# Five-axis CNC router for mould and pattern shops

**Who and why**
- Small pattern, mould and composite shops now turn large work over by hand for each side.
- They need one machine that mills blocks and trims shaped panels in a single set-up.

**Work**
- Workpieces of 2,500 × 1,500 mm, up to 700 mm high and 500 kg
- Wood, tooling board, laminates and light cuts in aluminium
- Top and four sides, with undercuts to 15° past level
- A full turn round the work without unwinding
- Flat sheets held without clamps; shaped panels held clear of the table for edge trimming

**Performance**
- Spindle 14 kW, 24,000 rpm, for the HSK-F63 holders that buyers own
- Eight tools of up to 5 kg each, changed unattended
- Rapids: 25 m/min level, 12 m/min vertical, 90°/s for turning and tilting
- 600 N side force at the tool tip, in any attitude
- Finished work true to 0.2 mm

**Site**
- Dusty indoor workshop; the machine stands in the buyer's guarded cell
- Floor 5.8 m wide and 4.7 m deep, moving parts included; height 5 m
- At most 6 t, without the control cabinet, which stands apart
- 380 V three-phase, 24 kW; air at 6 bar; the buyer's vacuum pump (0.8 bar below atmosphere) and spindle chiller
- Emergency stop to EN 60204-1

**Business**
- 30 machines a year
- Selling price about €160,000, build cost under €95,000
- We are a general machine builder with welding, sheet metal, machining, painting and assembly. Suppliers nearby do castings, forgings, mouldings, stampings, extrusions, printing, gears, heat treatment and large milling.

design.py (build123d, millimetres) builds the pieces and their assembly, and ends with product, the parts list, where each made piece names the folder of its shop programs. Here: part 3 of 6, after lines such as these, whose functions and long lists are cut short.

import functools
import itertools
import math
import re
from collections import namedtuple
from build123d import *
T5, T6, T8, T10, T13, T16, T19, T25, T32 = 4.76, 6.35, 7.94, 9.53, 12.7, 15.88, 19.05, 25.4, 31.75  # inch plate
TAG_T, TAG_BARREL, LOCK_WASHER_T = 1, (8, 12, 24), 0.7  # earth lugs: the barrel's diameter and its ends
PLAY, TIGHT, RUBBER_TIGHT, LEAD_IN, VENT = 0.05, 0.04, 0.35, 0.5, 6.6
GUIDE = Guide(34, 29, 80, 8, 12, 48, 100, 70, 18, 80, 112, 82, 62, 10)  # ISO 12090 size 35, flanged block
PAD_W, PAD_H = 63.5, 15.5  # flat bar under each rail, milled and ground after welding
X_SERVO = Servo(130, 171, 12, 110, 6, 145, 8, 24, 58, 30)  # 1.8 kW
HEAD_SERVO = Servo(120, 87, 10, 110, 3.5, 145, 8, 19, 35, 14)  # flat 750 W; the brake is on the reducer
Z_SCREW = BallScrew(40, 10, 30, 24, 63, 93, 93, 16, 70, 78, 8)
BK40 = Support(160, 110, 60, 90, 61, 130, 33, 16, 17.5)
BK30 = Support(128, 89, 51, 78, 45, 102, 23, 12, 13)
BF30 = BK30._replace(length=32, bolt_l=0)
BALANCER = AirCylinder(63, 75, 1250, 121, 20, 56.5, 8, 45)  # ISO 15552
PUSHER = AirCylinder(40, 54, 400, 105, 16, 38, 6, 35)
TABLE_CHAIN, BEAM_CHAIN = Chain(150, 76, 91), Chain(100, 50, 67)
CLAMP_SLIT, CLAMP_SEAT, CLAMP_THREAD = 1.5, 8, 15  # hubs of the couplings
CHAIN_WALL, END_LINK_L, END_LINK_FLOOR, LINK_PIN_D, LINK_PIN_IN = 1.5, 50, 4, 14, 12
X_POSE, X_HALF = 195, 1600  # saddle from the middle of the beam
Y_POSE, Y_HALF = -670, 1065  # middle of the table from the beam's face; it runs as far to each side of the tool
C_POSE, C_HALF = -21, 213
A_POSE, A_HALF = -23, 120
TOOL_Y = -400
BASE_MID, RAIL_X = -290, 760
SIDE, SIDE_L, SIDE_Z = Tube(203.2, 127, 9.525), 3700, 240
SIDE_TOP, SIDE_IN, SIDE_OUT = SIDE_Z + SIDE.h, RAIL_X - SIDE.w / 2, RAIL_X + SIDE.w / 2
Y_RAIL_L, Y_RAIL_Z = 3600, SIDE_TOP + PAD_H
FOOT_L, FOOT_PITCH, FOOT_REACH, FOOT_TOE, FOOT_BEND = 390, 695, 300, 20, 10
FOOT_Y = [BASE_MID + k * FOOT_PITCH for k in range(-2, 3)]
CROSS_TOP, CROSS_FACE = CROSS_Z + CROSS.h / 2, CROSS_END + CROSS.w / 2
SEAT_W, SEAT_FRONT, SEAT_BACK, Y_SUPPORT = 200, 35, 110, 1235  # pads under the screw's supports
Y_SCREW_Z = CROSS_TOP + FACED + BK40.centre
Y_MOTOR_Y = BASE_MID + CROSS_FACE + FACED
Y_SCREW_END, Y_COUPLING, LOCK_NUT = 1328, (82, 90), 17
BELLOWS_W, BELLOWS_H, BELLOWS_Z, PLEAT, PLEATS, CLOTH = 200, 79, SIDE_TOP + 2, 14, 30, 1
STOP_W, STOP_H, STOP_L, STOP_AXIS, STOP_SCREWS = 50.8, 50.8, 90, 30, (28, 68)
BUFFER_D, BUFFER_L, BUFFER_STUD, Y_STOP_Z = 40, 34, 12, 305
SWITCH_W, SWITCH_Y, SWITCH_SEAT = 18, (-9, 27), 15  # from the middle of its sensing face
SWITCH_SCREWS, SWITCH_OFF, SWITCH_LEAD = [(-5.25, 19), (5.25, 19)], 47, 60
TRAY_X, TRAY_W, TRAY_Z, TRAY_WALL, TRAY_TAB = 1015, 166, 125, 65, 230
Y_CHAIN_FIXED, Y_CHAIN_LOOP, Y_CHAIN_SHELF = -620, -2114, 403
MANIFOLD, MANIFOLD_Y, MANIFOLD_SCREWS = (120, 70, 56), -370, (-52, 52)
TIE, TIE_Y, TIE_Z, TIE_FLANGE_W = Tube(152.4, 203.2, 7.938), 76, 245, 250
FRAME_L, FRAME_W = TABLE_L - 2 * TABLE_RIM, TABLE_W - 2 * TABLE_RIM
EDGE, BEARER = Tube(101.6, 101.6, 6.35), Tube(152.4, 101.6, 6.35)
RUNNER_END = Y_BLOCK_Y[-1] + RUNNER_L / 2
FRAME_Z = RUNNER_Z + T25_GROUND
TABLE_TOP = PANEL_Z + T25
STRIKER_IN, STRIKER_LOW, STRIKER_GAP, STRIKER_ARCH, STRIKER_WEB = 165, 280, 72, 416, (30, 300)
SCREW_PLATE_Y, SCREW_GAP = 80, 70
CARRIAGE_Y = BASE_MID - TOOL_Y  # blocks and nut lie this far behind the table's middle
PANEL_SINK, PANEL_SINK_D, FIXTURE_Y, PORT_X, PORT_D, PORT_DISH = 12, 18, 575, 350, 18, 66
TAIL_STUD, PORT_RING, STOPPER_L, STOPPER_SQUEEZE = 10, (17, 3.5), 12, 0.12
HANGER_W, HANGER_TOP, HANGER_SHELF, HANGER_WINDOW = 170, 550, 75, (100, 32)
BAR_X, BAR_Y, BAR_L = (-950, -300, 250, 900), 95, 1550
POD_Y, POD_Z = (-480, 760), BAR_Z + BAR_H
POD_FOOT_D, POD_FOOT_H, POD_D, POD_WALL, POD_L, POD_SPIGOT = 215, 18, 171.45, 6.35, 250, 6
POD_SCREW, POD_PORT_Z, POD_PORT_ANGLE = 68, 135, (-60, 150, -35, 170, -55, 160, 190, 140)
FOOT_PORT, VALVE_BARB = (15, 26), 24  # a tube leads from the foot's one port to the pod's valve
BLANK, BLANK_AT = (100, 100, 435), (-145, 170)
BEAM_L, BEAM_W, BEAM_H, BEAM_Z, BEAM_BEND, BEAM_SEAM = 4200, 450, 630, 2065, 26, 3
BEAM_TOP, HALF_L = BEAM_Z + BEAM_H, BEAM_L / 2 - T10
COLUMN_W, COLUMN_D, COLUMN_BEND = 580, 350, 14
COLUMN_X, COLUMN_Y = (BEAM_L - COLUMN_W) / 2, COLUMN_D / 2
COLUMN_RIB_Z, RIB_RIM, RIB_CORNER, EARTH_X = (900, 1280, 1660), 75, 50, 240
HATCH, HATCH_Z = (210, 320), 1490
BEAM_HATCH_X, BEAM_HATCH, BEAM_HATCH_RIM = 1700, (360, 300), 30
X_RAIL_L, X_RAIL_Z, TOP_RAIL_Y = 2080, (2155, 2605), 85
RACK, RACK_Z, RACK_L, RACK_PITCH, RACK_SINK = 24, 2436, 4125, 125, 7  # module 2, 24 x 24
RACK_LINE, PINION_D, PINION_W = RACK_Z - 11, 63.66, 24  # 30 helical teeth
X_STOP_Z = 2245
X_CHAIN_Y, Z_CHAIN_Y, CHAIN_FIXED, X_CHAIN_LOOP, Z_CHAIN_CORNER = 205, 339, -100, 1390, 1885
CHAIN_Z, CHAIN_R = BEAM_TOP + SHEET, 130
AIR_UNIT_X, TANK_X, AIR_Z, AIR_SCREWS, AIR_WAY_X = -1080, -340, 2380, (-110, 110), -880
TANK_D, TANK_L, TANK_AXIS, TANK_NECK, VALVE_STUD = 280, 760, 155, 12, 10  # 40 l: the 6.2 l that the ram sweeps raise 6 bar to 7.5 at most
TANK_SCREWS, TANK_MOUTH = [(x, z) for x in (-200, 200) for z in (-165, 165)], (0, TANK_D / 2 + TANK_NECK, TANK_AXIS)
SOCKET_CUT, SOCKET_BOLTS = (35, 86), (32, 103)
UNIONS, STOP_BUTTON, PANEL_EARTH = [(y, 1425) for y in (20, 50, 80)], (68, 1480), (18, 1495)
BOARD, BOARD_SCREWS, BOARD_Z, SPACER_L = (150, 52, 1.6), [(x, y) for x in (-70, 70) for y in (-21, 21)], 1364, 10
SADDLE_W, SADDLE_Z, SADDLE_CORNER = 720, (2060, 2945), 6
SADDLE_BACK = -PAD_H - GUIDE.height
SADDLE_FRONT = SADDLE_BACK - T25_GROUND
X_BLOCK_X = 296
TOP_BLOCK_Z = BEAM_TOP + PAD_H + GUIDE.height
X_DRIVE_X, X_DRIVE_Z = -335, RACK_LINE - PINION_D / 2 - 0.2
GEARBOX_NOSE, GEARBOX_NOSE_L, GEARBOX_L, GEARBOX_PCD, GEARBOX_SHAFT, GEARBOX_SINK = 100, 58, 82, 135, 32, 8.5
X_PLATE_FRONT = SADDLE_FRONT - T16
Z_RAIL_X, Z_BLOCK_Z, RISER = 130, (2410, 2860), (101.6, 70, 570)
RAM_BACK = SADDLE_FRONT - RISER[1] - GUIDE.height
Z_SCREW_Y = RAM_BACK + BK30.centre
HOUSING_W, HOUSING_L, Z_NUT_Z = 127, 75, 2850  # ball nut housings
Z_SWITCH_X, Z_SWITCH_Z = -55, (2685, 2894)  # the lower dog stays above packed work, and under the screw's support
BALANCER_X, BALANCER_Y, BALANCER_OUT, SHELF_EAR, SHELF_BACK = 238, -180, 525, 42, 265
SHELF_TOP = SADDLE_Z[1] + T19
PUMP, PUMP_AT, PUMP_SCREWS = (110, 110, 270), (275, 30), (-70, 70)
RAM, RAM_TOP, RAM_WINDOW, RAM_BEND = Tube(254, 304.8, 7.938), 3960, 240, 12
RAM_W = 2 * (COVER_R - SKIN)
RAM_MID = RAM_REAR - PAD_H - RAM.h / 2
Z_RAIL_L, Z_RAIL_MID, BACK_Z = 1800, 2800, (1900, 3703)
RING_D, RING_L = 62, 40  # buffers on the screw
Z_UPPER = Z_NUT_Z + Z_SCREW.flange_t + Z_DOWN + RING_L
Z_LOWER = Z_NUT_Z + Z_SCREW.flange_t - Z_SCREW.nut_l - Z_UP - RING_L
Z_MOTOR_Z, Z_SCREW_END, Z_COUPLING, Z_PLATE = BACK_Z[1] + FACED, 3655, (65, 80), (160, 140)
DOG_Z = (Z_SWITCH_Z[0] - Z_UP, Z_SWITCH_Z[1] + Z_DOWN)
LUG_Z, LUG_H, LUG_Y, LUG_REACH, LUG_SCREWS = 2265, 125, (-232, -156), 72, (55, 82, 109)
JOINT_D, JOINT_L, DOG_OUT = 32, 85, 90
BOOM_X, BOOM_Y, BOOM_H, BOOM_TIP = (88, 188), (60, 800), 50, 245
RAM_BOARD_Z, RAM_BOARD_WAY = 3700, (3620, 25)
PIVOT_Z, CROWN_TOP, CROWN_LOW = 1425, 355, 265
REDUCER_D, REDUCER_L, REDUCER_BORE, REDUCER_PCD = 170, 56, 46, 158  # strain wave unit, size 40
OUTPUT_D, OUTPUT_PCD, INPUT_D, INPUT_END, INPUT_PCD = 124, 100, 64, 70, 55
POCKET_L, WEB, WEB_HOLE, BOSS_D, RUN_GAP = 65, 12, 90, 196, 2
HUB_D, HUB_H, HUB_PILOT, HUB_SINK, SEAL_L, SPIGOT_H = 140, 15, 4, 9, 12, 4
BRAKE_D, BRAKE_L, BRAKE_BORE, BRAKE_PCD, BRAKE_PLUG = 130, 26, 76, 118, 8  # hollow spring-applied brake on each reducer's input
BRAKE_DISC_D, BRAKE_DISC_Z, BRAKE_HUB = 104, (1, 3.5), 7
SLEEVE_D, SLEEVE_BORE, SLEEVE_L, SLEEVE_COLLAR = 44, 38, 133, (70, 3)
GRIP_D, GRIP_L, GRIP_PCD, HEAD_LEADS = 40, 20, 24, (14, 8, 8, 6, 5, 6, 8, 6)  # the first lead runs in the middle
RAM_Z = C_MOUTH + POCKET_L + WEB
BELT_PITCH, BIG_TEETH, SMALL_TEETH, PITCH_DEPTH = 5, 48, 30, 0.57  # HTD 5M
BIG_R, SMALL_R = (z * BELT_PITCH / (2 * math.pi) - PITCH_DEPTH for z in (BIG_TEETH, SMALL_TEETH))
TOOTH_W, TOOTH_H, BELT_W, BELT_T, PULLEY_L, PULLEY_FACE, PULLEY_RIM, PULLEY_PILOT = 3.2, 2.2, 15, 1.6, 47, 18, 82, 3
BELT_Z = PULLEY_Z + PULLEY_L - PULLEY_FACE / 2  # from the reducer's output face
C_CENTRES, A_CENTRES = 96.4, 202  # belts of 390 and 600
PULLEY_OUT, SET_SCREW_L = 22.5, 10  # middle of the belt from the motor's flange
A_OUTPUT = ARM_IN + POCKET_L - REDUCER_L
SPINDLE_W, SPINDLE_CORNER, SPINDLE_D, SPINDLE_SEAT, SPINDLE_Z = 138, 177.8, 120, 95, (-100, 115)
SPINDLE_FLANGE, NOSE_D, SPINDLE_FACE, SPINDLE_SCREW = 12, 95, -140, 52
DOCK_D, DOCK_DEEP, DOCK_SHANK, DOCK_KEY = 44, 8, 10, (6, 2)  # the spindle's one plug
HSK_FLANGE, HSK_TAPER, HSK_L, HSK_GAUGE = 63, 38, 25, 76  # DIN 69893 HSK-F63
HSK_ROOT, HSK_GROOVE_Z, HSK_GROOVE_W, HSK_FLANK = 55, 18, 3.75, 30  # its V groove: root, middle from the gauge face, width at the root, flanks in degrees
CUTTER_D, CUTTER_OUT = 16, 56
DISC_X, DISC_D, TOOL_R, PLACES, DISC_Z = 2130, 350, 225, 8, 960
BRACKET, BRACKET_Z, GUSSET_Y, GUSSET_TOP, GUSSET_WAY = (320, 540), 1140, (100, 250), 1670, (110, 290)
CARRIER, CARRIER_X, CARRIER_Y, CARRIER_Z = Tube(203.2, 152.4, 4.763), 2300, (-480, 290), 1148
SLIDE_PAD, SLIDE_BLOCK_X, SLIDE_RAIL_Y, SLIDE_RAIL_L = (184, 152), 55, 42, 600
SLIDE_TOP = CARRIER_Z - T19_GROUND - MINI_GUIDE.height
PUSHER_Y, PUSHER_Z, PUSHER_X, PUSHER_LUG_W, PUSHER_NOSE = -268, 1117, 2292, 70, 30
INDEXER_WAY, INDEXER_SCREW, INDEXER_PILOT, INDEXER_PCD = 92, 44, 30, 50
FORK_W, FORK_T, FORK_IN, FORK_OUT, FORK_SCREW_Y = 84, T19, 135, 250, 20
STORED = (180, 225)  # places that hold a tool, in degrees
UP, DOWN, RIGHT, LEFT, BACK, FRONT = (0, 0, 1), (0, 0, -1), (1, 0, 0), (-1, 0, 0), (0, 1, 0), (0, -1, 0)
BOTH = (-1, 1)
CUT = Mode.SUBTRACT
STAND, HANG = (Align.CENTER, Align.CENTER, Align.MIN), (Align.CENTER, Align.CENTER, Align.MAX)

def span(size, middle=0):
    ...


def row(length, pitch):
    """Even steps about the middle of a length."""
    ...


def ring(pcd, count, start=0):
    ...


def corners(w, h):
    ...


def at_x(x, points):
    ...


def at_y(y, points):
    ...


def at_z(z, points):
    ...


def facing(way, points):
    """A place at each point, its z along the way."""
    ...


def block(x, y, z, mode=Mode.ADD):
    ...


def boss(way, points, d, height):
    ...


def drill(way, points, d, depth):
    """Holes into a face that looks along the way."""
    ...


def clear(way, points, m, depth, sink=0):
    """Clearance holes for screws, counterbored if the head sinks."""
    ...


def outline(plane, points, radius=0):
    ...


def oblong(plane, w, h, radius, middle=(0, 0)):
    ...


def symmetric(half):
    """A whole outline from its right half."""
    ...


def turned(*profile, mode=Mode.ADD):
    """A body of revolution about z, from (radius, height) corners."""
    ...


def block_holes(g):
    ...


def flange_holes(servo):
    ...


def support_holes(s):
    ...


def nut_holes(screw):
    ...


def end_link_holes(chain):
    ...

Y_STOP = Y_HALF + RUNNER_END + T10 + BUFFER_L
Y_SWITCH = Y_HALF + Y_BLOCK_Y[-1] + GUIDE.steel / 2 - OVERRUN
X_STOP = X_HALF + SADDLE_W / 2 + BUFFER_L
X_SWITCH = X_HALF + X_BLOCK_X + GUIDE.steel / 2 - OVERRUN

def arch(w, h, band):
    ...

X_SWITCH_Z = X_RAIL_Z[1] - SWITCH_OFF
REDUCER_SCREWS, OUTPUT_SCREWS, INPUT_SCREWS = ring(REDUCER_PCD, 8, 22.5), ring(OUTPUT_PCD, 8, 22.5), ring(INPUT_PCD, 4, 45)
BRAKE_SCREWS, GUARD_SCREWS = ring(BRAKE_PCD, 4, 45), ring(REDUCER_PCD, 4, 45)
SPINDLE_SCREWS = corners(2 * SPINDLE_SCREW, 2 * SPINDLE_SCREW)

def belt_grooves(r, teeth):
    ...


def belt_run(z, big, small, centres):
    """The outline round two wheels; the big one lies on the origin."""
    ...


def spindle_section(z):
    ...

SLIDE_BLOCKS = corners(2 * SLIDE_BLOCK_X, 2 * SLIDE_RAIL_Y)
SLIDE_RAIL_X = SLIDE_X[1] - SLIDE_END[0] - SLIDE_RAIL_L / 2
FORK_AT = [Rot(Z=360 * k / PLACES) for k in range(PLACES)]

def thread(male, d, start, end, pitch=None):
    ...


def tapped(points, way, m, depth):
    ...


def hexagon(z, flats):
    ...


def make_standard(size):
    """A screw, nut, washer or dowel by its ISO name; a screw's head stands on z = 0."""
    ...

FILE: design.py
def make_servo(s):
    """The flange lies on z = 0 and the shaft points up; the plugs stand toward +y."""
    half, cut = s.frame / 2, s.frame / 2 - (s.pcd / 2 - s.screw - 1) * math.sqrt(2) + s.frame / 2
    encoder = min(36, s.length / 4)
    with BuildPart() as motor:
        extrude(oblong(Plane.XY, s.frame, s.frame, 8), -s.flange)
        extrude(outline(Plane.XY, symmetric([(half - cut, -half), (half, cut - half), (half, half - cut), (half - cut, half)])), encoder - s.length)
        boss(DOWN, [(0, 0, 0)], 0.72 * s.frame, s.length)
        boss(UP, [(0, 0, 0)], s.pilot, s.pilot_h)
        boss(BACK, [(0, 0, plug_z(s)[0])], min(38, s.length / 4), half + s.plug)
        boss(BACK, [(0, 0, plug_z(s)[1])], min(22, s.length / 6), half + s.plug)
        clear(UP, at_z(0, flange_holes(s)), s.screw, s.flange)
        add(servo_rotor(s, PLAY), mode=CUT)
    return motor.part


def plug_z(s):
    """Power plug and encoder plug."""
    return -0.55 * s.length, min(18, s.length / 8) - s.length


def servo_rotor(s, play):
    r, drum, gap = s.shaft / 2 + play, 0.26 * s.frame + 10 * play, 10 * play
    front, rear, tail = -0.2 * s.length + gap, -0.68 * s.length - gap, -0.85 * s.length - gap
    with BuildPart() as rotor:
        turned((0, tail), (r, tail), (r, rear), (drum, rear), (drum, front), (r, front), (r, s.shaft_l - 1), (r - 1, s.shaft_l), (0, s.shaft_l))
    return rotor.part


def key(shaft, z, mode=Mode.ADD):
    """A DIN 6885 key toward +x, or its way."""
    block((shaft / 4, shaft / 2 + round(shaft / 9, 1)), span(round(shaft / 3.2)), z, mode)


def make_servo_rotor(s):
    with BuildPart() as rotor:
        add(servo_rotor(s, 0))
        key(s.shaft, (0.45 * s.shaft_l, s.shaft_l - 3))
    return rotor.part


def clamp_seats(size):
    """Where the screws' heads bear, across the slit of each hub."""
    return [(-0.34 * size[0], CLAMP_SEAT, s * size[1] / 3) for s in BOTH]


def clamp_threads(size):
    return tapped([(x, -CLAMP_SLIT / 2, z) for x, _, z in clamp_seats(size)], BACK, 6, CLAMP_THREAD)


def make_coupling(size, screw_end, motor):
    """Bellows coupling with keyed clamp hubs; the motor's side is up."""
    r, half = size[0] / 2, size[1] / 2
    with BuildPart() as coupling:
        turned((0, -half), (r, -half), (r, -half / 3), (r - 6, -half / 4), (r - 1, -half / 8), (r - 6, 0), (r - 1, half / 8), (r - 6, half / 4), (r, half / 3), (r, half), (0, half))
        for way, shaft in ((DOWN, screw_end), (UP, motor)):
            drill(way, [Vector(way) * half], shaft, half)
            key(shaft, (0, way[2] * half), CUT)
            block((-r, 0), span(CLAMP_SLIT), (way[2] * half / 3, way[2] * half), CUT)
        for x, y, z in clamp_seats(size):
            clear(BACK, [(x, r, z)], 6, r, r - y)
            drill(BACK, [(x, 0, z)], 6, CLAMP_SLIT / 2 + CLAMP_THREAD)
    return coupling.part


def make_ball_screw(s, low, thread_low, thread_high, high, end):
    """Journals at both ends, and a keyed end for the coupling."""
    r, journal, stub = s.d / 2, s.journal / 2, s.end / 2
    with BuildPart() as screw:
        turned((0, low), (journal - 1, low), (journal, low + 1), (journal, thread_low), (r, thread_low), (r, thread_high), (journal, thread_high), (journal, high - 1),
               (journal - 1, high), (stub, high), (stub, end - 1), (stub - 1, end), (0, end))
        key(s.end, (end - 28, end - 3))
    return screw.part


def make_ball_nut(s):
    with BuildPart() as nut:
        Cylinder(s.flange / 2, s.flange_t, align=STAND)
        block(span(s.flange), span(s.flats), (0, s.flange_t), Mode.INTERSECT)
        boss(DOWN, [(0, 0, 0)], s.nut, s.nut_l - s.flange_t)
        drill(UP, [(0, 0, s.flange_t)], s.d + 2 * PLAY, s.nut_l)
        clear(UP, at_z(s.flange_t, nut_holes(s)), s.screw, s.flange_t)
    return nut.part


def support_race(s, journal, play):
    """Inner rings and balls of a support's bearings; the fixed one has its lock nut toward +z."""
    bore, r, ball, half = journal / 2, journal / 2 + 6 + play, journal / 2 + 13 + play, s.length / 2
    rows = [z + dz for z in ((-9, 9) if s.bolt_l else (0,)) for dz in (-6, -3, 3, 6)]
    nut = [(r, half + 1), (r + 4, half + 1), (r + 4, half + 16), (bore, half + 16)] if s.bolt_l and not play else [(r, half), (bore, half)]
    with BuildPart() as race:
        turned((bore, -half), (r, -half), *zip(itertools.cycle((r, ball, ball, r)), rows), *nut)
    return race.part


def make_support(s, journal):
    """The screw runs along z; the foot looks to -y."""
    top, neck = s.h - s.centre, s.bolt_w / 2 - s.screw - 1
    with BuildPart() as housing:
        extrude(outline(Plane.XY, symmetric([(s.w / 2, -s.centre), (s.w / 2, s.shoulder - s.centre), (neck, s.shoulder - s.centre), (neck, top)])), s.length / 2, both=True)
        add(support_race(s, journal, PLAY), mode=CUT)
        drill(UP, [(0, 0, s.length / 2)], journal + 1, s.length)
        clear(BACK, at_y(s.shoulder - s.centre, support_holes(s)), s.screw, s.shoulder, s.sink)
    return housing.part


def make_support_bearing(s, journal):
    return support_race(s, journal, 0)


def make_ring_buffer():
    with BuildPart() as buffer:
        turned((Z_SCREW.d / 2 + 2, 0), (RING_D / 2, 0), (RING_D / 2, RING_L - 2), (RING_D / 2 - 2, RING_L), (Z_SCREW.d / 2 + 2, RING_L))
    return buffer.part


def make_buffer():
    with BuildPart() as buffer:
        turned((0, -BUFFER_STUD), (4, -BUFFER_STUD), (4, 0), (BUFFER_D / 2, 0), (BUFFER_D / 2, BUFFER_L - 5), (BUFFER_D / 2 - 5, BUFFER_L), (0, BUFFER_L))
    return buffer.part


def make_switch():
    """Senses upward; its lead leaves toward +y."""
    with BuildPart() as switch:
        block(span(SWITCH_W), SWITCH_Y, (0, SWITCH_W))
        clear(UP, at_z(SWITCH_W, SWITCH_SCREWS), 3, SWITCH_W, SWITCH_W - SWITCH_SEAT)
    return switch.part


def make_rack():
    with BuildPart() as rack:
        block((RACK_LINE - RACK_Z, RACK_Z - RACK_LINE), span(RACK_L), (0, RACK))
        clear(UP, [(0, y, RACK) for y in row(RACK_L, RACK_PITCH)], 6, RACK, RACK_SINK)
    return rack.part


PINION_Z = -X_PLATE_FRONT - PAD_H - RACK - 1


def make_pinion():
    with BuildPart() as pinion:
        Cylinder(PINION_D / 2, PINION_W, align=STAND)
        drill(DOWN, [(0, 0, 0)], GEARBOX_SHAFT - TIGHT, PINION_W)
        key(GEARBOX_SHAFT, (0, PINION_W), CUT)
    return pinion.part


def gearbox_carrier(play):
    r, wide = GEARBOX_SHAFT / 2 + play, 40 + play
    with BuildPart() as carrier:
        turned((0, -18 - play), (wide, -18 - play), (wide, 20 + play), (r, 20 + play), (r, PINION_Z + PINION_W), (0, PINION_Z + PINION_W))
    return carrier.part


def gearbox_sun(play):
    """Runs in its own bearing, behind the neck that takes the motor's keyed shaft."""
    mouth, shoulder = 8 - GEARBOX_L - play, 18 - GEARBOX_L - play
    with BuildPart() as sun:
        turned((0, mouth), (18 + play, mouth), (18 + play, shoulder), (22 + play, shoulder), (22 + play, play - 19), (10 + play, play - 19), (10 + play, play), (0, play))
    return sun.part


def make_gearbox():
    """Planetary, 10:1; its flange lies on z = 0."""
    with BuildPart() as case:
        extrude(oblong(Plane.XY, 120, 120, 10), -14)
        boss(UP, [(0, 0, 0)], GEARBOX_NOSE, GEARBOX_NOSE_L)
        boss(DOWN, [(0, 0, 0)], 112, GEARBOX_L)
        extrude(oblong(Plane.XY.offset(-GEARBOX_L), X_SERVO.frame, X_SERVO.frame, 8), 22)
        drill(DOWN, [(0, 0, -GEARBOX_L)], X_SERVO.pilot + PLAY, 8)
        drill(DOWN, at_z(-GEARBOX_L, flange_holes(X_SERVO)), X_SERVO.screw, 22)
        drill(UP, at_z(0, ring(GEARBOX_PCD, 4, 45)), 8, 14)
        add([gearbox_carrier(PLAY), gearbox_sun(PLAY)], mode=CUT)
    return case.part


def make_gearbox_output():
    with BuildPart() as output:
        add(gearbox_carrier(0))
        add(gearbox_sun(0.5), mode=CUT)
        key(GEARBOX_SHAFT, (PINION_Z + 1, PINION_Z + PINION_W - 1))
    return output.part


def make_gearbox_input():
    with BuildPart() as sun:
        add(gearbox_sun(0))
        drill(DOWN, [(0, 0, -GEARBOX_L)], X_SERVO.shaft, X_SERVO.shaft_l + 1)
        key(X_SERVO.shaft, (-GEARBOX_L, X_SERVO.shaft_l - GEARBOX_L), CUT)
    return sun.part


def cap_length(c):
    return (c.dead - 20) / 2


def make_air_cylinder(c):
    """The front face lies on z = 0, and the rod comes out upward."""
    length, cap = c.stroke + c.dead, cap_length(c)
    with BuildPart() as barrel:
        extrude(oblong(Plane.XY, c.side - 3, c.side - 3, c.side / 4), -length)
        for z in (0, cap - length):
            extrude(oblong(Plane.XY.offset(z), c.side, c.side, 5), -cap)
        boss(UP, [(0, 0, 0)], c.pilot, 19)
        drill(UP, [(0, 0, -cap)], c.bore, length - 2 * cap)
        drill(UP, [(0, 0, 19)], c.rod + 2 * PLAY, cap + 19)
        drill(UP, at_z(0, corners(c.bolt, c.bolt)), c.screw, 18)
    return barrel.part


def make_piston_rod(c, out, shoulder, m, thread_l):
    """out: how far the piston has run; the rod's thread begins at shoulder."""
    face, r, piston = out - cap_length(c) - c.stroke, c.rod / 2, c.bore / 2 - PLAY
    with BuildPart() as rod:
        turned((0, face - 20), (piston, face - 20), (piston, face), (r, face), (r, shoulder), (m / 2, shoulder), (m / 2, shoulder + thread_l), (0, shoulder + thread_l))
    return rod.part


def make_floating_joint():
    with BuildPart() as joint:
        turned((0, 0), (JOINT_D / 2, 0), (JOINT_D / 2, JOINT_L - 35), (11, JOINT_L - 30), (0, JOINT_L - 30))
        extrude(hexagon(JOINT_L - 30, 24), 30)
        drill(UP, [(0, 0, JOINT_L)], 16, 30)
        drill(DOWN, [(0, 0, 0)], 12, 20)
    return joint.part


def make_circular_spline():
    """The reducer's output: circular spline and inner race of the crossed roller bearing."""
    r, bore = OUTPUT_D / 2, INPUT_D / 2 + PLAY
    with BuildPart() as spline:
        turned((bore, 0), (r - LEAD_IN, 0), (r, LEAD_IN), (r, 22), (r - 6, 28), (r, 34), (r, 39), (51 + PLAY, 39), (51 + PLAY, 18), (bore, 18))
        drill(DOWN, at_z(0, OUTPUT_SCREWS), 8, 14)
    return spline.part


def make_roller_ring():
    r, bore = REDUCER_D / 2, OUTPUT_D / 2 + PLAY
    with BuildPart() as race:
        turned((bore, 10), (r, 10), (r, 40), (bore, 40), (bore, 34), (bore - 6, 28), (bore, 22))
        drill(UP, at_z(40, REDUCER_SCREWS), 6, 16)
    return race.part


def make_flexspline():
    r, bore = REDUCER_D / 2, INPUT_D / 2 + PLAY
    with BuildPart() as hat:
        turned((50, 20), (51, 20), (51, 40), (r, 40), (r, REDUCER_L - 1), (r - 1, REDUCER_L), (bore, REDUCER_L), (bore, 44), (50, 44))
        clear(UP, at_z(REDUCER_L, REDUCER_SCREWS), 6, REDUCER_L - 40)
    return hat.part


def make_wave_generator():
    r, bore, cam = INPUT_D / 2, REDUCER_BORE / 2, 50 - PLAY
    with BuildPart() as shaft:
        turned((bore, 1), (r, 1), (r, 18.1), (r + 4, 18.1), (r + 4, 21), (cam, 21), (cam, 35), (r + 4, 35), (r + 4, 43.9), (r, 43.9), (r, INPUT_END), (bore, INPUT_END))
        drill(UP, at_z(INPUT_END, INPUT_SCREWS), 5, 14)
    return shaft.part


def brake_disc(play):
    """Its hub is centred on the input shaft, centres the pulley, and is clamped between them by the pulley's screws."""
    bore, pilot, hub, r = REDUCER_BORE / 2, INPUT_D / 2, BIG_R - 1, BRAKE_DISC_D / 2 + play
    low, high = BRAKE_DISC_Z[0] - play, BRAKE_DISC_Z[1] + play
    with BuildPart() as disc:
        turned((bore, 0), (pilot + PLAY / 2, 0), (pilot + PLAY / 2, -PULLEY_PILOT), (hub, -PULLEY_PILOT), (hub, low), (r, low), (r, high), (pilot, high), (pilot, BRAKE_HUB), (bore, BRAKE_HUB))
    return disc.part


def make_brake():
    """Magnet, springs and pressure plates; origin on the input shaft's end, the plug toward +y."""
    low = REDUCER_L + WEB - INPUT_END
    with BuildPart() as brake:
        turned((BRAKE_BORE / 2, low), (BRAKE_D / 2, low), (BRAKE_D / 2, low + BRAKE_L), (BRAKE_BORE / 2, low + BRAKE_L))
        boss(BACK, [(0, BRAKE_D / 2 - 1, low + BRAKE_L / 2)], 12, BRAKE_PLUG + 1)
        add(brake_disc(0.2), mode=CUT)
        clear(UP, at_z(low + BRAKE_L, BRAKE_SCREWS), 5, BRAKE_L)
    return brake.part


def make_brake_disc():
    with BuildPart() as disc:
        add(brake_disc(0))
        clear(UP, at_z(BRAKE_HUB, INPUT_SCREWS), 5, BRAKE_HUB)
    return disc.part


def make_lip_seal():
    r, bore = (REDUCER_D + RUBBER_TIGHT) / 2, HUB_D / 2
    with BuildPart() as seal:
        turned((bore + 2, 0), (r, 0), (r, SEAL_L), (r - 3, SEAL_L), (r - 3, 3), (bore + 5, 3), (bore + 4, 9), (bore + 1, 9), (bore, 7))
    return seal.part


def make_motor_pulley():
    half = BELT_W / 2 + 1
    with BuildPart() as pulley:
        Cylinder(SMALL_R, 2 * half)
        extrude(belt_grooves(SMALL_R, SMALL_TEETH), half, both=True, mode=CUT)
        for way in (UP, DOWN):
            boss(way, [Vector(way) * half], 2 * SMALL_R + 7, 2)
        drill(UP, [(0, 0, half + 2)], HEAD_SERVO.shaft, 2 * half + 4)
        key(HEAD_SERVO.shaft, span(2 * half + 4), CUT)
        drill(BACK, [(0, SMALL_R, 0)], 5, SMALL_R)
    return pulley.part


def make_belt(centres):
    with BuildPart() as belt:
        for more, mode in ((BELT_T, Mode.ADD), (0, CUT)):
            extrude(belt_run(0, BIG_R + more, SMALL_R + more, centres), BELT_W / 2, both=True, mode=mode)
    return belt.part


FRONT_BEARINGS, REAR_BEARINGS, STATOR_Z = -128, 62, (-80, 50)


def make_spindle_case():
    """Water jacket, nose and release piston's cylinder; its socket and keyway face the A flange."""
    low, high = SPINDLE_Z
    r, nose, tip = (SPINDLE_D - PLAY) / 2, NOSE_D / 2, SPINDLE_FACE + 3
    with BuildPart() as case:
        turned((32, tip), (nose - 2, tip), (nose, tip + 2), (nose, low), (r, low), (r, high - 4), (r - 1, high - 3), (0, high - 3), (0, 106), (19, 106), (19, 86), (28, 86), (28, 62),
               (22, 62), (22, 58), (48, 58), (48, -88), (27, -88), (27, -96), (40, -96), (40, -128), (32, -128))
        extrude(spindle_section(low), -SPINDLE_FLANGE)
        drill(UP, [(0, 0, low)], 80, SPINDLE_FLANGE)
        clear(UP, at_z(low, SPINDLE_SCREWS), 8, SPINDLE_FLANGE)
        drill(RIGHT, [(SPINDLE_D / 2, 0, 0)], DOCK_D + 0.2, DOCK_DEEP)
        block((SPINDLE_D / 2 - DOCK_DEEP, r), span(DOCK_KEY[0] + 0.2), (0, DOCK_D / 2 + DOCK_KEY[1] + 0.2), CUT)
    return case.part


def make_spindle_plug():
    """Sits in the A flange's bore with its collar on the spigot, at z = 0. The spindle, in its housing, docks on it as it goes onto spigot and dowel."""
    r, shank, nose = DOCK_D / 2, SLEEVE_BORE / 2 - 0.1, (SPINDLE_D - SPINDLE_W) / 2 + SPIGOT_H - DOCK_DEEP
    with BuildPart() as body:
        turned((0, nose), (r - 1, nose), (r, nose + 1), (r, 0), (shank, 0), (shank, DOCK_SHANK - 1), (shank - 1, DOCK_SHANK), (shank - 2, DOCK_SHANK), (shank - 2, nose + 3), (0, nose + 3))
        block(span(DOCK_KEY[0]), (r - 1, r + DOCK_KEY[1]), (nose + 1, 0))
    return body.part


def make_spindle_stator():
    with BuildPart() as stator:
        turned((30.5, STATOR_Z[0]), (48, STATOR_Z[0]), (48, STATOR_Z[1]), (30.5, STATOR_Z[1]))
    return stator.part


def make_spindle_bearings(bore, outside, width):
    """A matched pair of angular contact bearings."""
    inner, r, ball = bore / 2 + PLAY, outside / 2, (outside - bore) / 8
    middle = (inner + r) / 2
    with BuildPart() as pair:
        turned((inner, 0), (r, 0), (r, 2 * width), (inner, 2 * width))
        turned((middle - 0.6 * ball, 0), (middle + 0.6 * ball, 0), (middle + 0.6 * ball, 2 * width), (middle - 0.6 * ball, 2 * width), mode=CUT)
        with Locations((0, 0, width / 2), (0, 0, 1.5 * width)), PolarLocations(middle, 12):
            Sphere(ball)
    return pair.part


def make_spindle_shaft():
    """With its rotor, and the HSK-F63 socket."""
    face, taper = SPINDLE_FACE, HSK_TAPER / 2
    with BuildPart() as shaft:
        turned((taper, face), (HSK_FLANGE / 2, face), (HSK_FLANGE / 2, -128.1), (25, -128.1), (25, -95.9), (26.5, -95.9), (26.5, -70), (30, -70), (30, 40), (20, 40), (20, 61.9),
               (17.5, 61.9), (17.5, 96), (6, 96), (6, 60), (13, 60), (13, -60), (6, -60), (6, face + HSK_L + 2), (taper - HSK_L / 20, face + HSK_L + 2), (taper - HSK_L / 20, face + HSK_L))
    return shaft.part


def make_drawbar():
    """With its stack of disc springs, and the gripper that holds the tool."""
    stack = [(12.9 if k % 2 else 9, -60 + 5 * k) for k in range(25)]
    with BuildPart() as bar:
        turned((0, SPINDLE_FACE + 9), (13, SPINDLE_FACE + 9), (13, SPINDLE_FACE + 16), (6, SPINDLE_FACE + 21), (6, -60), *stack, (6, 60), (6, 102), (0, 102))
    return bar.part


def make_tool_holder():
    """HSK-F63 collet chuck; its gauge face is z = 0."""
    r, taper, root, floor = HSK_FLANGE / 2, HSK_TAPER / 2, HSK_ROOT / 2, HSK_GROOVE_W / 2
    rim = floor + (r - root) * math.tan(math.radians(HSK_FLANK))
    groove = [(r, rim - HSK_GROOVE_Z), (root, floor - HSK_GROOVE_Z), (root, -floor - HSK_GROOVE_Z), (r, -rim - HSK_GROOVE_Z)]
    with BuildPart() as holder:
        turned((0, 6), (13, 6), (13, HSK_L), (taper - HSK_L / 20, HSK_L), (taper, 0), (r, 0), *groove, (r, -26), (22, -28),
               (22, -52), (25, -54), (25, 6 - HSK_GAUGE), (19, -HSK_GAUGE), (CUTTER_D / 2, -HSK_GAUGE), (CUTTER_D / 2, 40 - HSK_GAUGE), (0, 40 - HSK_GAUGE))
    return holder.part


def make_cutter():
    r = CUTTER_D / 2
    with BuildPart() as cutter:
        turned((0, -CUTTER_OUT), (r - 1, -CUTTER_OUT), (r, 1 - CUTTER_OUT), (r, 40), (0, 40))
        for s in BOTH:
            block((s * 2, s * CUTTER_D), (0, s * CUTTER_D), (-CUTTER_OUT, -18), CUT)
    return cutter.part


INDEXER_DROP = SLIDE_TOP - T16 - DISC_Z


def indexer_output(play):
    with BuildPart() as output:
        turned((0, -INDEXER_DROP - 5), (INDEXER_PILOT / 2, -INDEXER_DROP - 5), (INDEXER_PILOT / 2, -INDEXER_DROP), (32 + play, -INDEXER_DROP), (32 + play, -95 - play),
               (38 + play, -95 - play), (38 + play, play - 70), (0, play - 70))
    return output.part

def make_indexer():
    with BuildPart() as case:
        extrude(oblong(Plane.XY, 108, 108, 8), -10)
        boss(DOWN, [(0, 0, 0)], 90, INDEXER_DROP - 14)
        extrude(oblong(Plane.XY, 64, 64, 8), 195)
        boss(UP, [(0, 0, 195)], 40, 25)
        boss(UP, [(0, 0, 220)], 84, 18)
        clear(UP, at_z(0, corners(2 * INDEXER_SCREW, 2 * INDEXER_SCREW)), 6, 10)
        add(indexer_output(PLAY), mode=CUT)
    return case.part


def make_indexer_output():
    with BuildPart() as output:
        add(indexer_output(0))
        drill(DOWN, at_z(-INDEXER_DROP, ring(INDEXER_PCD, 4, 45)), 6, 14)
    return output.part


def make_bellows(w, h, length):
    """Open below; it runs from y = 0 to length."""
    with BuildPart() as bellows:
        loft([outline(Plane.XZ.offset(-length * k / (2 * PLEATS)), arch(w - 2 * PLEAT * (k % 2) - 4, h - PLEAT * (k % 2) - 2, CLOTH)) for k in range(2 * PLEATS + 1)], ruled=True)
    return bellows.part


def make_chain(c, points, across, radius):
    with BuildLine() as run:
        FilletPolyline(*points, radius=radius)
    path = Wire(run.edges())
    links = round(path.length / c.link)
    section = lambda t: Plane(path @ t, x_dir=across, z_dir=path % t)
    with BuildPart() as chain:
        with BuildSketch(section(0)):
            Rectangle(c.w, c.h)
            Rectangle(c.w - 2 * CHAIN_WALL, c.h - 2 * CHAIN_WALL, mode=CUT)
        sweep(path=path)
        joints = [section(k / links) for k in range(1, links)]
        with Locations(*joints):
            Box(c.w - 28, c.h + 30, 0.55 * c.link, mode=CUT)
        with Locations(*[Location(joint) * Pos(Y=s * c.h / 2) for joint in joints for s in BOTH]):
            Box(c.w + 2, 0.6 * c.h, 4, mode=CUT)
        with Locations(*[section(t) for t in (LINK_PIN_IN / path.length, 1 - LINK_PIN_IN / path.length)]):
            Cylinder(LINK_PIN_D / 2 + 0.2, c.w + 2, rotation=(0, 90, 0), mode=CUT)
    return chain.part


def make_end_link(c):
    """The chain's side bands snap over the pins on its two tongues."""
    inside = c.w - 2 * CHAIN_WALL - 0.4
    with BuildPart() as link:
        block(span(c.w), (0, END_LINK_L), (0, c.h))
        block(span(inside), (-2 * LINK_PIN_IN, 0), span(c.h - 8, c.h / 2))
        for s in BOTH:
            boss((s, 0, 0), [(s * inside / 2, -LINK_PIN_IN, c.h / 2)], LINK_PIN_D, 0.9)
        block(span(c.w - 16), (-2 * LINK_PIN_IN, END_LINK_L), (END_LINK_FLOOR, c.h), CUT)
        clear(UP, at_z(END_LINK_FLOOR, end_link_holes(c)), 5, END_LINK_FLOOR)
    return link.part


def make_blank():
    with BuildPart() as blank:
        Box(*BLANK, align=STAND)
    return blank.part


def make_gasket(bore, outside, _, high):
    with BuildPart() as gasket:
        turned((bore / 2, 0), (outside / 2, 0), (outside / 2, high - 1), (outside / 2 - 1, high), (bore / 2, high))
    return gasket.part


def make_fitting(m, stud, flats, length, bore):
    """A push-in fitting or hose tail: its stud points down."""
    with BuildPart() as fitting:
        boss(DOWN, [(0, 0, 0)], m, stud)
        extrude(hexagon(0, flats), length / 3)
        boss(UP, [(0, 0, 0)], flats - 2, length)
        drill(UP, [(0, 0, length)], bore, length + stud)
    return fitting.part


def make_stopper(d):
    """Shuts a hole that isn't in use with its sealing rib; its top is flush, and a ledge in its hollow takes the hook that draws it."""
    r, rib = d / 2, d / 2 * (1 + STOPPER_SQUEEZE)
    with BuildPart() as stopper:
        turned((0, -STOPPER_L), (r - 1, -STOPPER_L), (rib, 3 - STOPPER_L), (rib, 4 - STOPPER_L), (r, 5 - STOPPER_L), (r, 0),
               (r / 3, 0), (r / 3, -2), (r / 2, -2), (r / 2, -STOPPER_L / 2), (0, -STOPPER_L / 2))
    return stopper.part


def make_vent_valve():
    """Its lever either joins the pod to the tube on its barb, or shuts the tube and lets the air into this pod alone."""
    with BuildPart() as valve:
        boss(DOWN, [(0, 0, 0)], 10, 6)
        boss(DOWN, [(0, 0, 0)], 8, VALVE_BARB - 10)
        boss(DOWN, [(0, 0, 0)], 5, VALVE_BARB)
        extrude(hexagon(0, 14), 6)
        boss(UP, [(0, 0, 0)], 12, 18)
        boss((-1, 0, 1), [(0, 0, 14)], 4, 45)
        drill(DOWN, [(0, 0, -VALVE_BARB)], 3.5, VALVE_BARB - 8)
        drill(BACK, [(0, 4, -10)], 3.4, 8)
    return valve.part


def make_manifold():
    """Valves for two zones and two pod bars, with a vacuum switch on top for each; the pump's hose comes in from behind."""
    w, d, h = MANIFOLD
    with BuildPart() as manifold:
        block(span(w), span(d), (0, 8))
        block(span(w - 36), span(d), (0, h))
        boss(UP, [(x, 0, h) for x in row(w - 40, 20)], 16, 28)
        boss(BACK, [(0, 0, h / 2)], 38, d)
        boss(FRONT, [(s * 22, 0, h / 2) for s in BOTH], 25, d / 2 + 20)
        clear(UP, [(x, 0, 8) for x in MANIFOLD_SCREWS], 5, 8)
    return manifold.part


def make_oil_pump():
    w, d, h = PUMP
    with BuildPart() as pump:
        block(span(w / 2), span(PUMP_SCREWS[1] * 2 + 24), (0, 6))
        extrude(oblong(Plane.XY, w, d, 12), 0.6 * h)
        extrude(oblong(Plane.XY, w - 8, d - 8, 8), h)
        clear(UP, [(0, y, 6) for y in PUMP_SCREWS], 6, 6)
    return pump.part


def make_air_unit():
    """Filter, two regulators and a valve island on one plate, which lies on z = 0."""
    with BuildPart() as unit:
        block(span(260), span(90), (0, 5))
        block(span(180), span(56), (0, 62))
        boss(FRONT, [(x, 0, 35) for x in (-60, 0)], 50, 130)
        boss(BACK, [(x, 0, 35) for x in (0, 60)], 42, 85)
        boss(UP, [(x, 0, 62) for x in (0, 60)], 42, 18)
        clear(UP, [(x, 0, 5) for x in AIR_SCREWS], 8, 5)
    return unit.part


def make_air_tank():
    """Lies on two straps at z = 0; the neck for the safety valve points to +y."""
    with BuildPart() as tank:
        with Locations((0, 0, TANK_AXIS)):
            Cylinder(TANK_D / 2, TANK_L, rotation=(0, 90, 0))
        fillet(tank.edges().filter_by(GeomType.CIRCLE), 80)
        for x, y in TANK_SCREWS:
            block(span(50, x), (0, y + math.copysign(18, y)), (0, 5))
            block(span(50, x), (0, y / 2), (0, TANK_AXIS / 3))
        boss(BACK, [(0, 0, TANK_AXIS)], 26, TANK_D / 2 + TANK_NECK)
        drill(BACK, [TANK_MOUTH], 12, VALVE_STUD + 4)
        clear(UP, at_z(5, TANK_SCREWS), 8, 5)
    return tank.part


def make_safety_valve():
    with BuildPart() as valve:
        boss(DOWN, [(0, 0, 0)], 12, VALVE_STUD)
        extrude(hexagon(0, 19), 12)
        boss(UP, [(0, 0, 0)], 17, 48)
        boss(UP, [(0, 0, 48)], 12, 8)
    return valve.part


def make_socket():
    """Heavy connector, size 16B: the flange lies on z = 0."""
    with BuildPart() as socket:
        extrude(oblong(Plane.XY, 43, 113, 4), 4)
        extrude(oblong(Plane.XY, 43, 92, 6), 28)
        extrude(oblong(Plane.XY, SOCKET_CUT[0] - 2, SOCKET_CUT[1] - 2, 3), -16)
        extrude(oblong(Plane.XY.offset(28), 34, 80, 3), -14, mode=CUT)
        clear(UP, at_z(4, corners(*SOCKET_BOLTS)), 4, 4)
    return socket.part


def make_stop_button():
    with BuildPart() as button:
        turned((0, -42), (10, -42), (10, -14), (11, -14), (11, 0), (15, 0), (15, 8), (9, 8), (9, 18), (20, 18), (20, 26), (14, 32), (0, 33))
    return button.part


def make_button_nut():
    with BuildPart() as nut:
        extrude(hexagon(0, 27), 6)
        drill(DOWN, [(0, 0, 0)], 22, 6)
    return nut.part


def make_board_spacer():
    with BuildPart() as spacer:
        extrude(hexagon(0, 5.5), SPACER_L)
        boss(DOWN, [(0, 0, 0)], 3, 5)
        drill(UP, [(0, 0, SPACER_L)], 3, 7)
    return spacer.part


# ---------------------------------------------------------------- places
def frame(origin, x, z):
    return Location(Plane(origin, x_dir=x, z_dir=z))


def within(*levels):
    """Every place of each level within every place of the level before; a level is a place, or a list of places or points."""
    places = [Pos()]
    for level in levels:
        inner = [place if isinstance(place, Location) else Pos(*place) for place in (level if isinstance(level, list) else [level])]
        places = [outer * place for outer in places for place in inner]
    return places


def world(place, point):
    return [round(value, 3) for value in (place * Pos(*point)).position]


def pointing(place, way):
    return [round(value, 5) + 0 for value in (place * Pos(*way)).position - place.position]


FLIP, HALF_TURNS = Rot(X=180), [Pos(), Rot(Z=180)]
BASE, TABLE, BEAM, SADDLE, RAM_AT = Pos(Y=BASE_MID), Pos(Y=Y_POSE), Pos(Z=BEAM_Z), Pos(X=X_POSE), Pos(X_POSE, TOOL_Y)
NUT_Y = Y_POSE + CARRIAGE_Y
CARRIAGE = Pos(Y=NUT_Y)
SIDES = within(BASE, HALF_TURNS, (RAIL_X, 0))
SIDE_ENDS = within(SIDES, HALF_TURNS, (0, -SIDE_L / 2, SIDE_Z + SIDE.h / 2))
FEET = within(SIDES, [(-SIDE.w / 2, y - BASE_MID) for y in FOOT_Y])
Y_RAILS = within(SIDES, (0, 0, Y_RAIL_Z))
TRAYS = within([(s * TRAY_X, 0, TRAY_Z) for s in (1, -1)])
TRAY_ARM_Y = [y + s * (FOOT_L + T6) / 2 for y, s in zip(FOOT_Y, (1, 1, -1))]
TIES = [Pos(Y=TIE_Y) * turn * Pos((SIDE_OUT + COLUMN_X - COLUMN_W / 2) / 2, 0, TIE_Z) for turn in HALF_TURNS]
COVER_AT = Pos(0, BASE_MID - CROSS_FACE)
STOPS = within(SIDES, [frame((-SIDE.w / 2, s * Y_STOP, Y_STOP_Z), (0, 0, s), LEFT) for s in BOTH]) + [frame((s * X_STOP, 0, X_STOP_Z), (0, 0, -s), FRONT) for s in BOTH]
Y_SWITCH_PADS = within(SIDES[1], [frame((-SWITCH_OFF, s * Y_SWITCH, SIDE_TOP), (s, 0, 0), UP) for s in BOTH])
X_SWITCH_PADS = [frame((s * X_SWITCH, 0, X_SWITCH_Z), (0, 0, -s), FRONT) for s in BOTH]
FRAME_SWITCHES = within(Y_SWITCH_PADS + X_SWITCH_PADS, (0, 0, T25))

Y_AXIS = frame((0, BASE_MID, Y_SCREW_Z), UP, BACK)
Y_MOTOR = Y_AXIS * Pos(Z=Y_MOTOR_Y - BASE_MID) * FLIP
Y_SUPPORTS = within(BASE, HALF_TURNS, frame((0, Y_SUPPORT, Y_SCREW_Z), LEFT, BACK))
Y_NUT = frame((0, NUT_Y + HOUSING_L / 2, Y_SCREW_Z), LEFT, BACK)
Y_COUPLING_AT = Y_AXIS * Pos(Z=Y_SCREW_END + 2)
Y_THREAD, Y_JOURNAL = Y_SUPPORT - BK40.length / 2, Y_SUPPORT + BK40.length / 2 + LOCK_NUT

EDGE_Z = FRAME_Z + EDGE.h / 2
RUNNERS = within(CARRIAGE, HALF_TURNS, (RAIL_X, 0))
HANGERS = within([(s * TRAY_X, Y_POSE - FRAME_W / 2, Y_CHAIN_SHELF) for s in (1, -1)])
STRIKER_WEBS = within(CARRIAGE, [(s * (SIDE_IN - STOP_AXIS), 0) for s in BOTH], HALF_TURNS, Rot(Z=180), (0, -RUNNER_END, STRIKER_LOW))
BEARER_WAYS = within(TABLE, [place for x in span(2 * RAIL_X) for s in BOTH for place in facing((s, 0, 0), [(x + s * BEARER.w / 2, -FIXTURE_Y, EDGE_Z)])])
BARS = within(TABLE, [(x, 0) for x in BAR_X])
BAR_FEET = within(BARS, [(0, s * FIXTURE_Y, TABLE_TOP) for s in BOTH])
PODS = within(BARS, [(0, y, POD_Z) for y in POD_Y])
POD_TUBES = [pod * Pos(Z=POD_FOOT_H) * Rot(Z=angle) for pod, angle in zip(PODS, POD_PORT_ANGLE)]
POD_CAPS = within(PODS, (0, 0, POD_FOOT_H + POD_L))
BELLOWS_END, STRIKER_FACE = SIDE_L / 2 - T8, RUNNER_END + T10
PLATE_FACE, TABLE_OFF = SCREW_PLATE_Y + T5 / 2, NUT_Y - BASE_MID

COLUMNS = within((0, COLUMN_Y), HALF_TURNS, (COLUMN_X, 0))
SEAT_TURNS = [Pos(), Rot(Y=180)]
BEAM_HATCHES = within([(s * BEAM_HATCH_X, BEAM_W, BEAM_Z + BEAM_H / 2) for s in BOTH])
X_PADS = [frame((0, 0, z), UP, FRONT) for z in X_RAIL_Z] + [Pos(0, TOP_RAIL_Y, BEAM_TOP) * Rot(Z=90)]
X_RAILS = within(X_PADS, [(0, y, PAD_H) for y in span(X_RAIL_L)])
RACK_PAD = frame((0, 0, RACK_Z), UP, FRONT)
AIR_UNIT, AIR_TANK = (frame((x, BEAM_W, AIR_Z), LEFT, BACK) for x in (AIR_UNIT_X, TANK_X))
PANEL_FACE = COLUMNS[1] * frame((COLUMN_W / 2 + T5, 0, 0), BACK, RIGHT)
COLUMN_BOARD = PANEL_FACE * Pos(0, BOARD_Z, -T5) * Rot(Y=180)
EARTH_AT, PANEL_EARTH_AT = COLUMNS[1] * Pos(EARTH_X, 0, COLUMN_RIB_Z[1] + T10), PANEL_FACE * Pos(*PANEL_EARTH, -T5) * Rot(Y=180) * Rot(Z=90)
EARTH_LUGS = within(EARTH_AT, [Pos(Z=LOCK_WASHER_T + k * TAG_T) * turn for k, turn in enumerate(HALF_TURNS)])

X_DRIVE = SADDLE * frame((X_DRIVE_X, X_PLATE_FRONT, X_DRIVE_Z), RIGHT, BACK)
X_MOTOR = X_DRIVE * Pos(Z=-GEARBOX_L)
SADDLE_STOPS = within(SADDLE, [frame((s * SADDLE_W / 2, SADDLE_BACK, X_STOP_Z), (0, 0, -s), BACK) for s in BOTH])
TOP_ANGLES = within(SADDLE, [(s * X_BLOCK_X, SADDLE_BACK, TOP_BLOCK_Z) for s in BOTH])
Z_SWITCHES = within(SADDLE, [frame((Z_SWITCH_X, SADDLE_FRONT, z), RIGHT, FRONT) for z in Z_SWITCH_Z])
BALANCERS = within(SADDLE, [(s * BALANCER_X, BALANCER_Y, SHELF_TOP) for s in BOTH], FLIP)
PUMP_ON = SADDLE * Pos(*PUMP_AT, SHELF_TOP)
Z_AXIS = Pos(X_POSE, Z_SCREW_Y)
Z_RAILS = within(SADDLE, [frame((s * Z_RAIL_X, RAM_BACK, Z_RAIL_MID), RIGHT, BACK) for s in BOTH])
Z_TOP, Z_BOTTOM = Z_AXIS * Pos(Z=Z_UPPER + BK30.length / 2), Z_AXIS * Pos(Z=Z_LOWER - BF30.length / 2)
Z_SHAFT = Z_AXIS * Rot(Z=-90)
Z_MOTOR, Z_COUPLING_AT = Z_SHAFT * Pos(Z=Z_MOTOR_Z) * FLIP, Z_SHAFT * Pos(Z=Z_SCREW_END + 4)
LUGS = within(SADDLE, [(s * RAM_W / 2, RAM_BACK, LUG_Z) for s in (1, -1)])
ROD_ENDS = within(SADDLE, [(s * BALANCER_X, BALANCER_Y, LUG_Z) for s in BOTH])
DOGS = within(SADDLE, facing(BACK, [(Z_SWITCH_X, RAM_BACK, z) for z in DOG_Z]))
RAM_BOARD = RAM_AT * frame((0, RAM_MID - RAM.h / 2, RAM_BOARD_Z), RIGHT, FRONT)
BOOM_Z = RAM_TOP + T13

HEAD = RAM_AT * Pos(Z=PIVOT_Z) * Rot(Z=C_POSE)
SPINDLE = HEAD * Rot(X=A_POSE)
C_JOINT, A_JOINT = RAM_AT * Pos(Z=RAM_Z - WEB - REDUCER_L), HEAD * frame((A_OUTPUT, 0, 0), BACK, RIGHT)
C_OUT, A_OUT = C_JOINT * Rot(Z=C_POSE), A_JOINT * Rot(Z=A_POSE)
C_PLATE, A_PLATE = C_JOINT * Pos(0, C_CENTRES, BELT_Z + PULLEY_OUT) * FLIP, A_JOINT * Pos(0, A_CENTRES, BELT_Z - PULLEY_OUT)
C_MOTOR, A_MOTOR = C_PLATE * Rot(Z=90), A_PLATE
C_BRAKE, A_BRAKE = C_JOINT * Pos(Z=INPUT_END) * Rot(Z=90), A_JOINT * Pos(Z=INPUT_END)
GUARD_AT, DOCK_X = A_JOINT * Pos(Z=REDUCER_L + WEB), SPINDLE_W / 2 - SPIGOT_H
SEAL_Z, TOOL_TIP = REDUCER_L - POCKET_L + 1, SPINDLE_FACE - HSK_GAUGE - CUTTER_OUT

MAGAZINE = Pos(BEAM_L / 2, COLUMN_Y, BRACKET_Z)
SLIDE = Pos(DISC_X, TOOL_Y, SLIDE_TOP)
SLIDE_RAILS = within([(SLIDE_RAIL_X, TOOL_Y + s * SLIDE_RAIL_Y, SLIDE_TOP) for s in BOTH], Rot(Z=90))
SLIDE_CARRIAGES = within((CARRIER_X, TOOL_Y, SLIDE_TOP), SLIDE_BLOCKS, Rot(Z=90))
PUSHER_AT = frame((PUSHER_X, PUSHER_Y, PUSHER_Z), UP, LEFT)
INDEXER, DISC = SLIDE * Pos(Z=-T16), Pos(DISC_X, TOOL_Y, DISC_Z)
FORKS = within(DISC, FORK_AT, (0, 0, -T10))
STORED_AT = within(DISC, [Rot(Z=angle) for angle in STORED], (TOOL_R, 0, HSK_GROOVE_Z - T10 - FORK_T / 2))

Y_FIXED_LINKS, Y_MOVING_LINKS = within(TRAYS, (0, Y_CHAIN_FIXED)), within(HANGERS, (0, -HANGER_SHELF))
X_FIXED_LINK, Z_FIXED_LINK = (Pos(CHAIN_FIXED, y, CHAIN_Z) * Rot(Z=90) for y in (X_CHAIN_Y, Z_CHAIN_Y))
X_MOVING_LINK = Pos(X_POSE + SADDLE_W / 2, X_CHAIN_Y, SHELF_TOP) * Rot(Z=90)
Z_MOVING_LINK = Pos(X_POSE + BOOM_TIP, Z_CHAIN_Y, BOOM_Z + T5) * Rot(Z=90)
Y_LOW, Y_HIGH = (z + TABLE_CHAIN.h / 2 for z in (TRAY_Z, Y_CHAIN_SHELF))
BEAM_LOW, X_HIGH, Z_HIGH = (z + BEAM_CHAIN.h / 2 for z in (CHAIN_Z, SHELF_TOP, BOOM_Z + T5))
Y_CHAIN_R = (Y_HIGH - Y_LOW) / 2 - 1
Y_CHAIN_RUN = at_x(0, [(Y_CHAIN_FIXED, Y_LOW), (Y_CHAIN_LOOP, Y_LOW), (Y_CHAIN_LOOP, Y_HIGH), (Y_POSE - FRAME_W / 2 - HANGER_SHELF, Y_HIGH)])
X_CHAIN_RUN = at_y(0, [(CHAIN_FIXED, BEAM_LOW), (X_CHAIN_LOOP, BEAM_LOW), (X_CHAIN_LOOP, X_HIGH), (X_POSE + SADDLE_W / 2, X_HIGH)])
Z_CHAIN_RUN = at_y(0, [(CHAIN_FIXED, BEAM_LOW), (Z_CHAIN_CORNER, BEAM_LOW), (X_POSE + BOOM_TIP + 60, Z_HIGH), (X_POSE + BOOM_TIP, Z_HIGH)])

SIDE_WAYS = facing(DOWN, [(SWITCH_OFF - RAIL_X, TIE_Y, SIDE_Z)]) + within(Y_SWITCH_PADS, (0, SWITCH_LEAD))
WIDE_WAYS = facing(BACK, [(AIR_WAY_X, BEAM_W, AIR_Z)]) + facing(BACK, [(BEAM_L / 2 + T13 + GUSSET_WAY[0], GUSSET_Y[0] + T10 / 2, CARRIER_Z + GUSSET_WAY[1])]) + facing(RIGHT, [(BEAM_L / 2 + T13, COLUMN_Y, HATCH_Z)])

# ---------------------------------------------------------------- the list of pieces
PAINTED, RED_CASTING = ("mild steel S235", "#e6e9ea paint"), ("aluminium A356", "#9e1b3c paint")
PAINTED_SHEET, BLACK_STEEL = ("steel DC01", PAINTED[1]), ("mild steel S235", "blackened steel")
BARE_STEEL = ("mild steel S235", "steel")
BRIGHT, EXTRUDED = ("aluminium 6061-T6", "aluminium"), ("aluminium 6063-T6", "aluminium")
DARK, CREAM = ("aluminium 6061-T6", "#3a3c40 paint"), ("aluminium 6061-T6", "#e9dfc6 paint")
ACETAL, PHENOLIC = ("acetal (POM)", "black plastic"), ("phenolic laminate", "#34373c plastic")
PALE_PRINT, DARK_PRINT = ("PA12", "#c4c7cc paint"), ("PA12", "#4a5058 paint")
BARE_PRINT, BLACK_PRINT = ("PA12", "white plastic"), ("PA12", "black paint")
BLACK_ABS, LAMINATE = ("ABS", "black plastic"), ("FR4", "green plastic")
PIECES, COPIES, BODY = {}, {}, {}


def copies(name, body, part, entry, levels):
    PIECES[name], BODY[name], COPIES[name] = entry, body, [place * part for place in within(*levels)]
    return COPIES[name]


def made(name, body, make, look, *levels, **more):
    return copies(name, body, make(), {"folder": make.__name__.removeprefix("make_"), "material": look[0], "finish": look[1], **more}, levels)


def bought(name, body, part, entry, *levels, **more):
    return copies(name, body, part, {**entry, **more}, levels)


def standard(name, body, size, *levels):
    """Screws in rails, drives, saddle, ram, head and magazine are set with medium thread locker."""
    return copies(name, body, make_standard(size), {"bought": size, "finish": "steel" if size.startswith("ISO2338") else "blackened steel"}, levels)


def item(text, material="steel", finish="steel"):
    return {"bought": text, "material": material, "finish": finish}


def guide_item(axis, size, oil="oil nipple"):
    return item(f"linear guide block, flanged, size {size}, with {oil}, {axis} axis")


def bush_item(d):
    return item(f"cable bush for a hole of {d}", "rubber NBR", "black rubber")


def stopper_item(d):
    return item(f"sealing stopper for a hole of {d}", "rubber NBR", "black rubber")


def socket_item(poles):
    return item(f"heavy duty connector 16B, {poles}, with earth, screened and keyed", "aluminium", "grey paint")


def motor_item(text):
    return item(f"AC servo motor {text}, 24 bit absolute encoder", "aluminium", "black paint")


def chain_item(c, where):
    return item(f"cable drag chain {c.w} x {c.h}, end links with strain relief combs, {where}", "PA6", "black plastic")


Y_MOTOR_ITEM, X_MOTOR_ITEM = motor_item("400 V 2.9 kW 18.6 N m"), motor_item("400 V 1.8 kW 11.5 N m")
Z_MOTOR_ITEM, HEAD_MOTOR_ITEM = motor_item("400 V 1.8 kW 11.5 N m with 24 V brake"), motor_item("400 V 750 W 2.39 N m")
Y_SCREW_ITEM, Z_SCREW_ITEM = item("ball screw 50 x 20 with flanged nut and oil cartridge"), item("ball screw 40 x 10 with flanged nut")
BK40_ITEM, BK30_ITEM, BF30_ITEM = (item(f"screw support unit {size}", finish="blackened steel") for size in ("BK40", "BK30", "BF30"))
RACK_ITEM, GEARBOX_ITEM = item("helical rack and pinion set, module 2, hardened and ground"), item("planetary gearbox 120, 10:1", finish="black paint")
REDUCER_ITEM = item("strain wave reducer, hollow, size 40, 100:1, with crossed roller bearing")
BRAKE_ITEM = item("spring-applied holding brake, hollow, 130 x 26, 24 V 12 W, 5 N m")
SPINDLE_ITEM = item("spindle motor cartridge 380 V 14 kW 24000 rpm, water cooled, HSK-F63")
BALANCER_ITEM, PUSHER_ITEM = (item(f"air cylinder ISO 15552 {c.bore} x {c.stroke}{more}", "aluminium", "aluminium") for c, more in ((BALANCER, ""), (PUSHER, ", cushioned, with two reed switches")))
INDEXER_ITEM = item("servo actuator 400 V 400 W with planetary gearbox 50:1", "aluminium", "black paint")
Y_CHAIN_ITEM, X_CHAIN_ITEM, Z_CHAIN_ITEM = chain_item(TABLE_CHAIN, "table"), chain_item(BEAM_CHAIN, "saddle"), chain_item(BEAM_CHAIN, "ram")
SWITCH_ITEM = item("inductive proximity switch 24 V PNP, 18 x 18 x 36, 8 mm", "PBT", "yellow plastic")
SEAL_ITEM, PULLEY_ITEM = item("rotary shaft seal 140 x 170 x 12 NBR", "rubber NBR", "black rubber"), item("timing pulley HTD 5M, 30 teeth, keyed", "aluminium", "aluminium")
HOLDER_ITEM, CUTTER_ITEM = item("collet chuck HSK-F63, ER32, 16 mm"), item("carbide end mill 16 mm, two flutes")
PULLEY_THREADS, SET_SCREW_AT = tapped([(0, SMALL_R - TOOTH_H, 0)], BACK, 5, SMALL_R - TOOTH_H - HEAD_SERVO.shaft / 2), facing(BACK, [(0, HEAD_SERVO.shaft / 2 + SET_SCREW_L, PULLEY_OUT)])
SPACER_ITEM = {**item("hexagon spacer M3 x 10, male and female", "brass", "brass"), "threads": [thread(True, 3, (0, 0, 0), (0, 0, -5)), *tapped([(0, 0, SPACER_L)], UP, 3, 7)]}
BLOCK_THREADS = tapped(at_z(GUIDE.height, block_holes(GUIDE)), UP, GUIDE.bolt, GUIDE.flange)
RING_THREADS = tapped(at_z(40, REDUCER_SCREWS), UP, 6, 16)
SPLINE_THREADS, INPUT_THREADS = tapped(at_z(0, OUTPUT_SCREWS), DOWN, 8, 14), tapped(at_z(INPUT_END, INPUT_SCREWS), UP, 5, 14)
GEARBOX_THREADS = tapped(at_z(0, ring(GEARBOX_PCD, 4, 45)), UP, 8, 14) + tapped(at_z(-GEARBOX_L, flange_holes(X_SERVO)), DOWN, X_SERVO.screw, 22)
NIPPLE_ITEM = item("barbed nipple M6 for 6 mm tube", "brass", "brass")
GRIP_ITEM = item(f"slit sealing insert {GRIP_D} for eight leads", "rubber NBR", "black rubber")


def lock_washer_item(m):
    return item(f"serrated lock washer DIN 6798 A M{m}")


def earth_lug_item(m):
    return item(f"crimp ring lug M{m}, tinned", "copper", "nickel")


def bellows_item(where):
    return item(f"folded way cover with a stiffener in each fold, {where}", "fabric", "black fabric")


def stud(m, length, pitch=None):
    return [thread(True, m, (0, 0, 0), (0, 0, -length), pitch)]


def nuts_under(z, points):
    return facing(DOWN, at_z(z, points))


def cylinder_threads(c):
    return tapped(at_z(0, corners(c.bolt, c.bolt)), UP, c.screw, 18)


def rail_screws(g, length):
    return [(0, y, g.h - g.sink) for y in row(length, g.pitch)]


def motor_screws(s):
    return facing(DOWN, at_z(-s.flange, flange_holes(s)))


def support_screws(s):
    return facing(BACK, at_y(s.shoulder - s.centre - s.sink, support_holes(s)))


def link_screws(c):
    return at_z(END_LINK_FLOOR, end_link_holes(c))
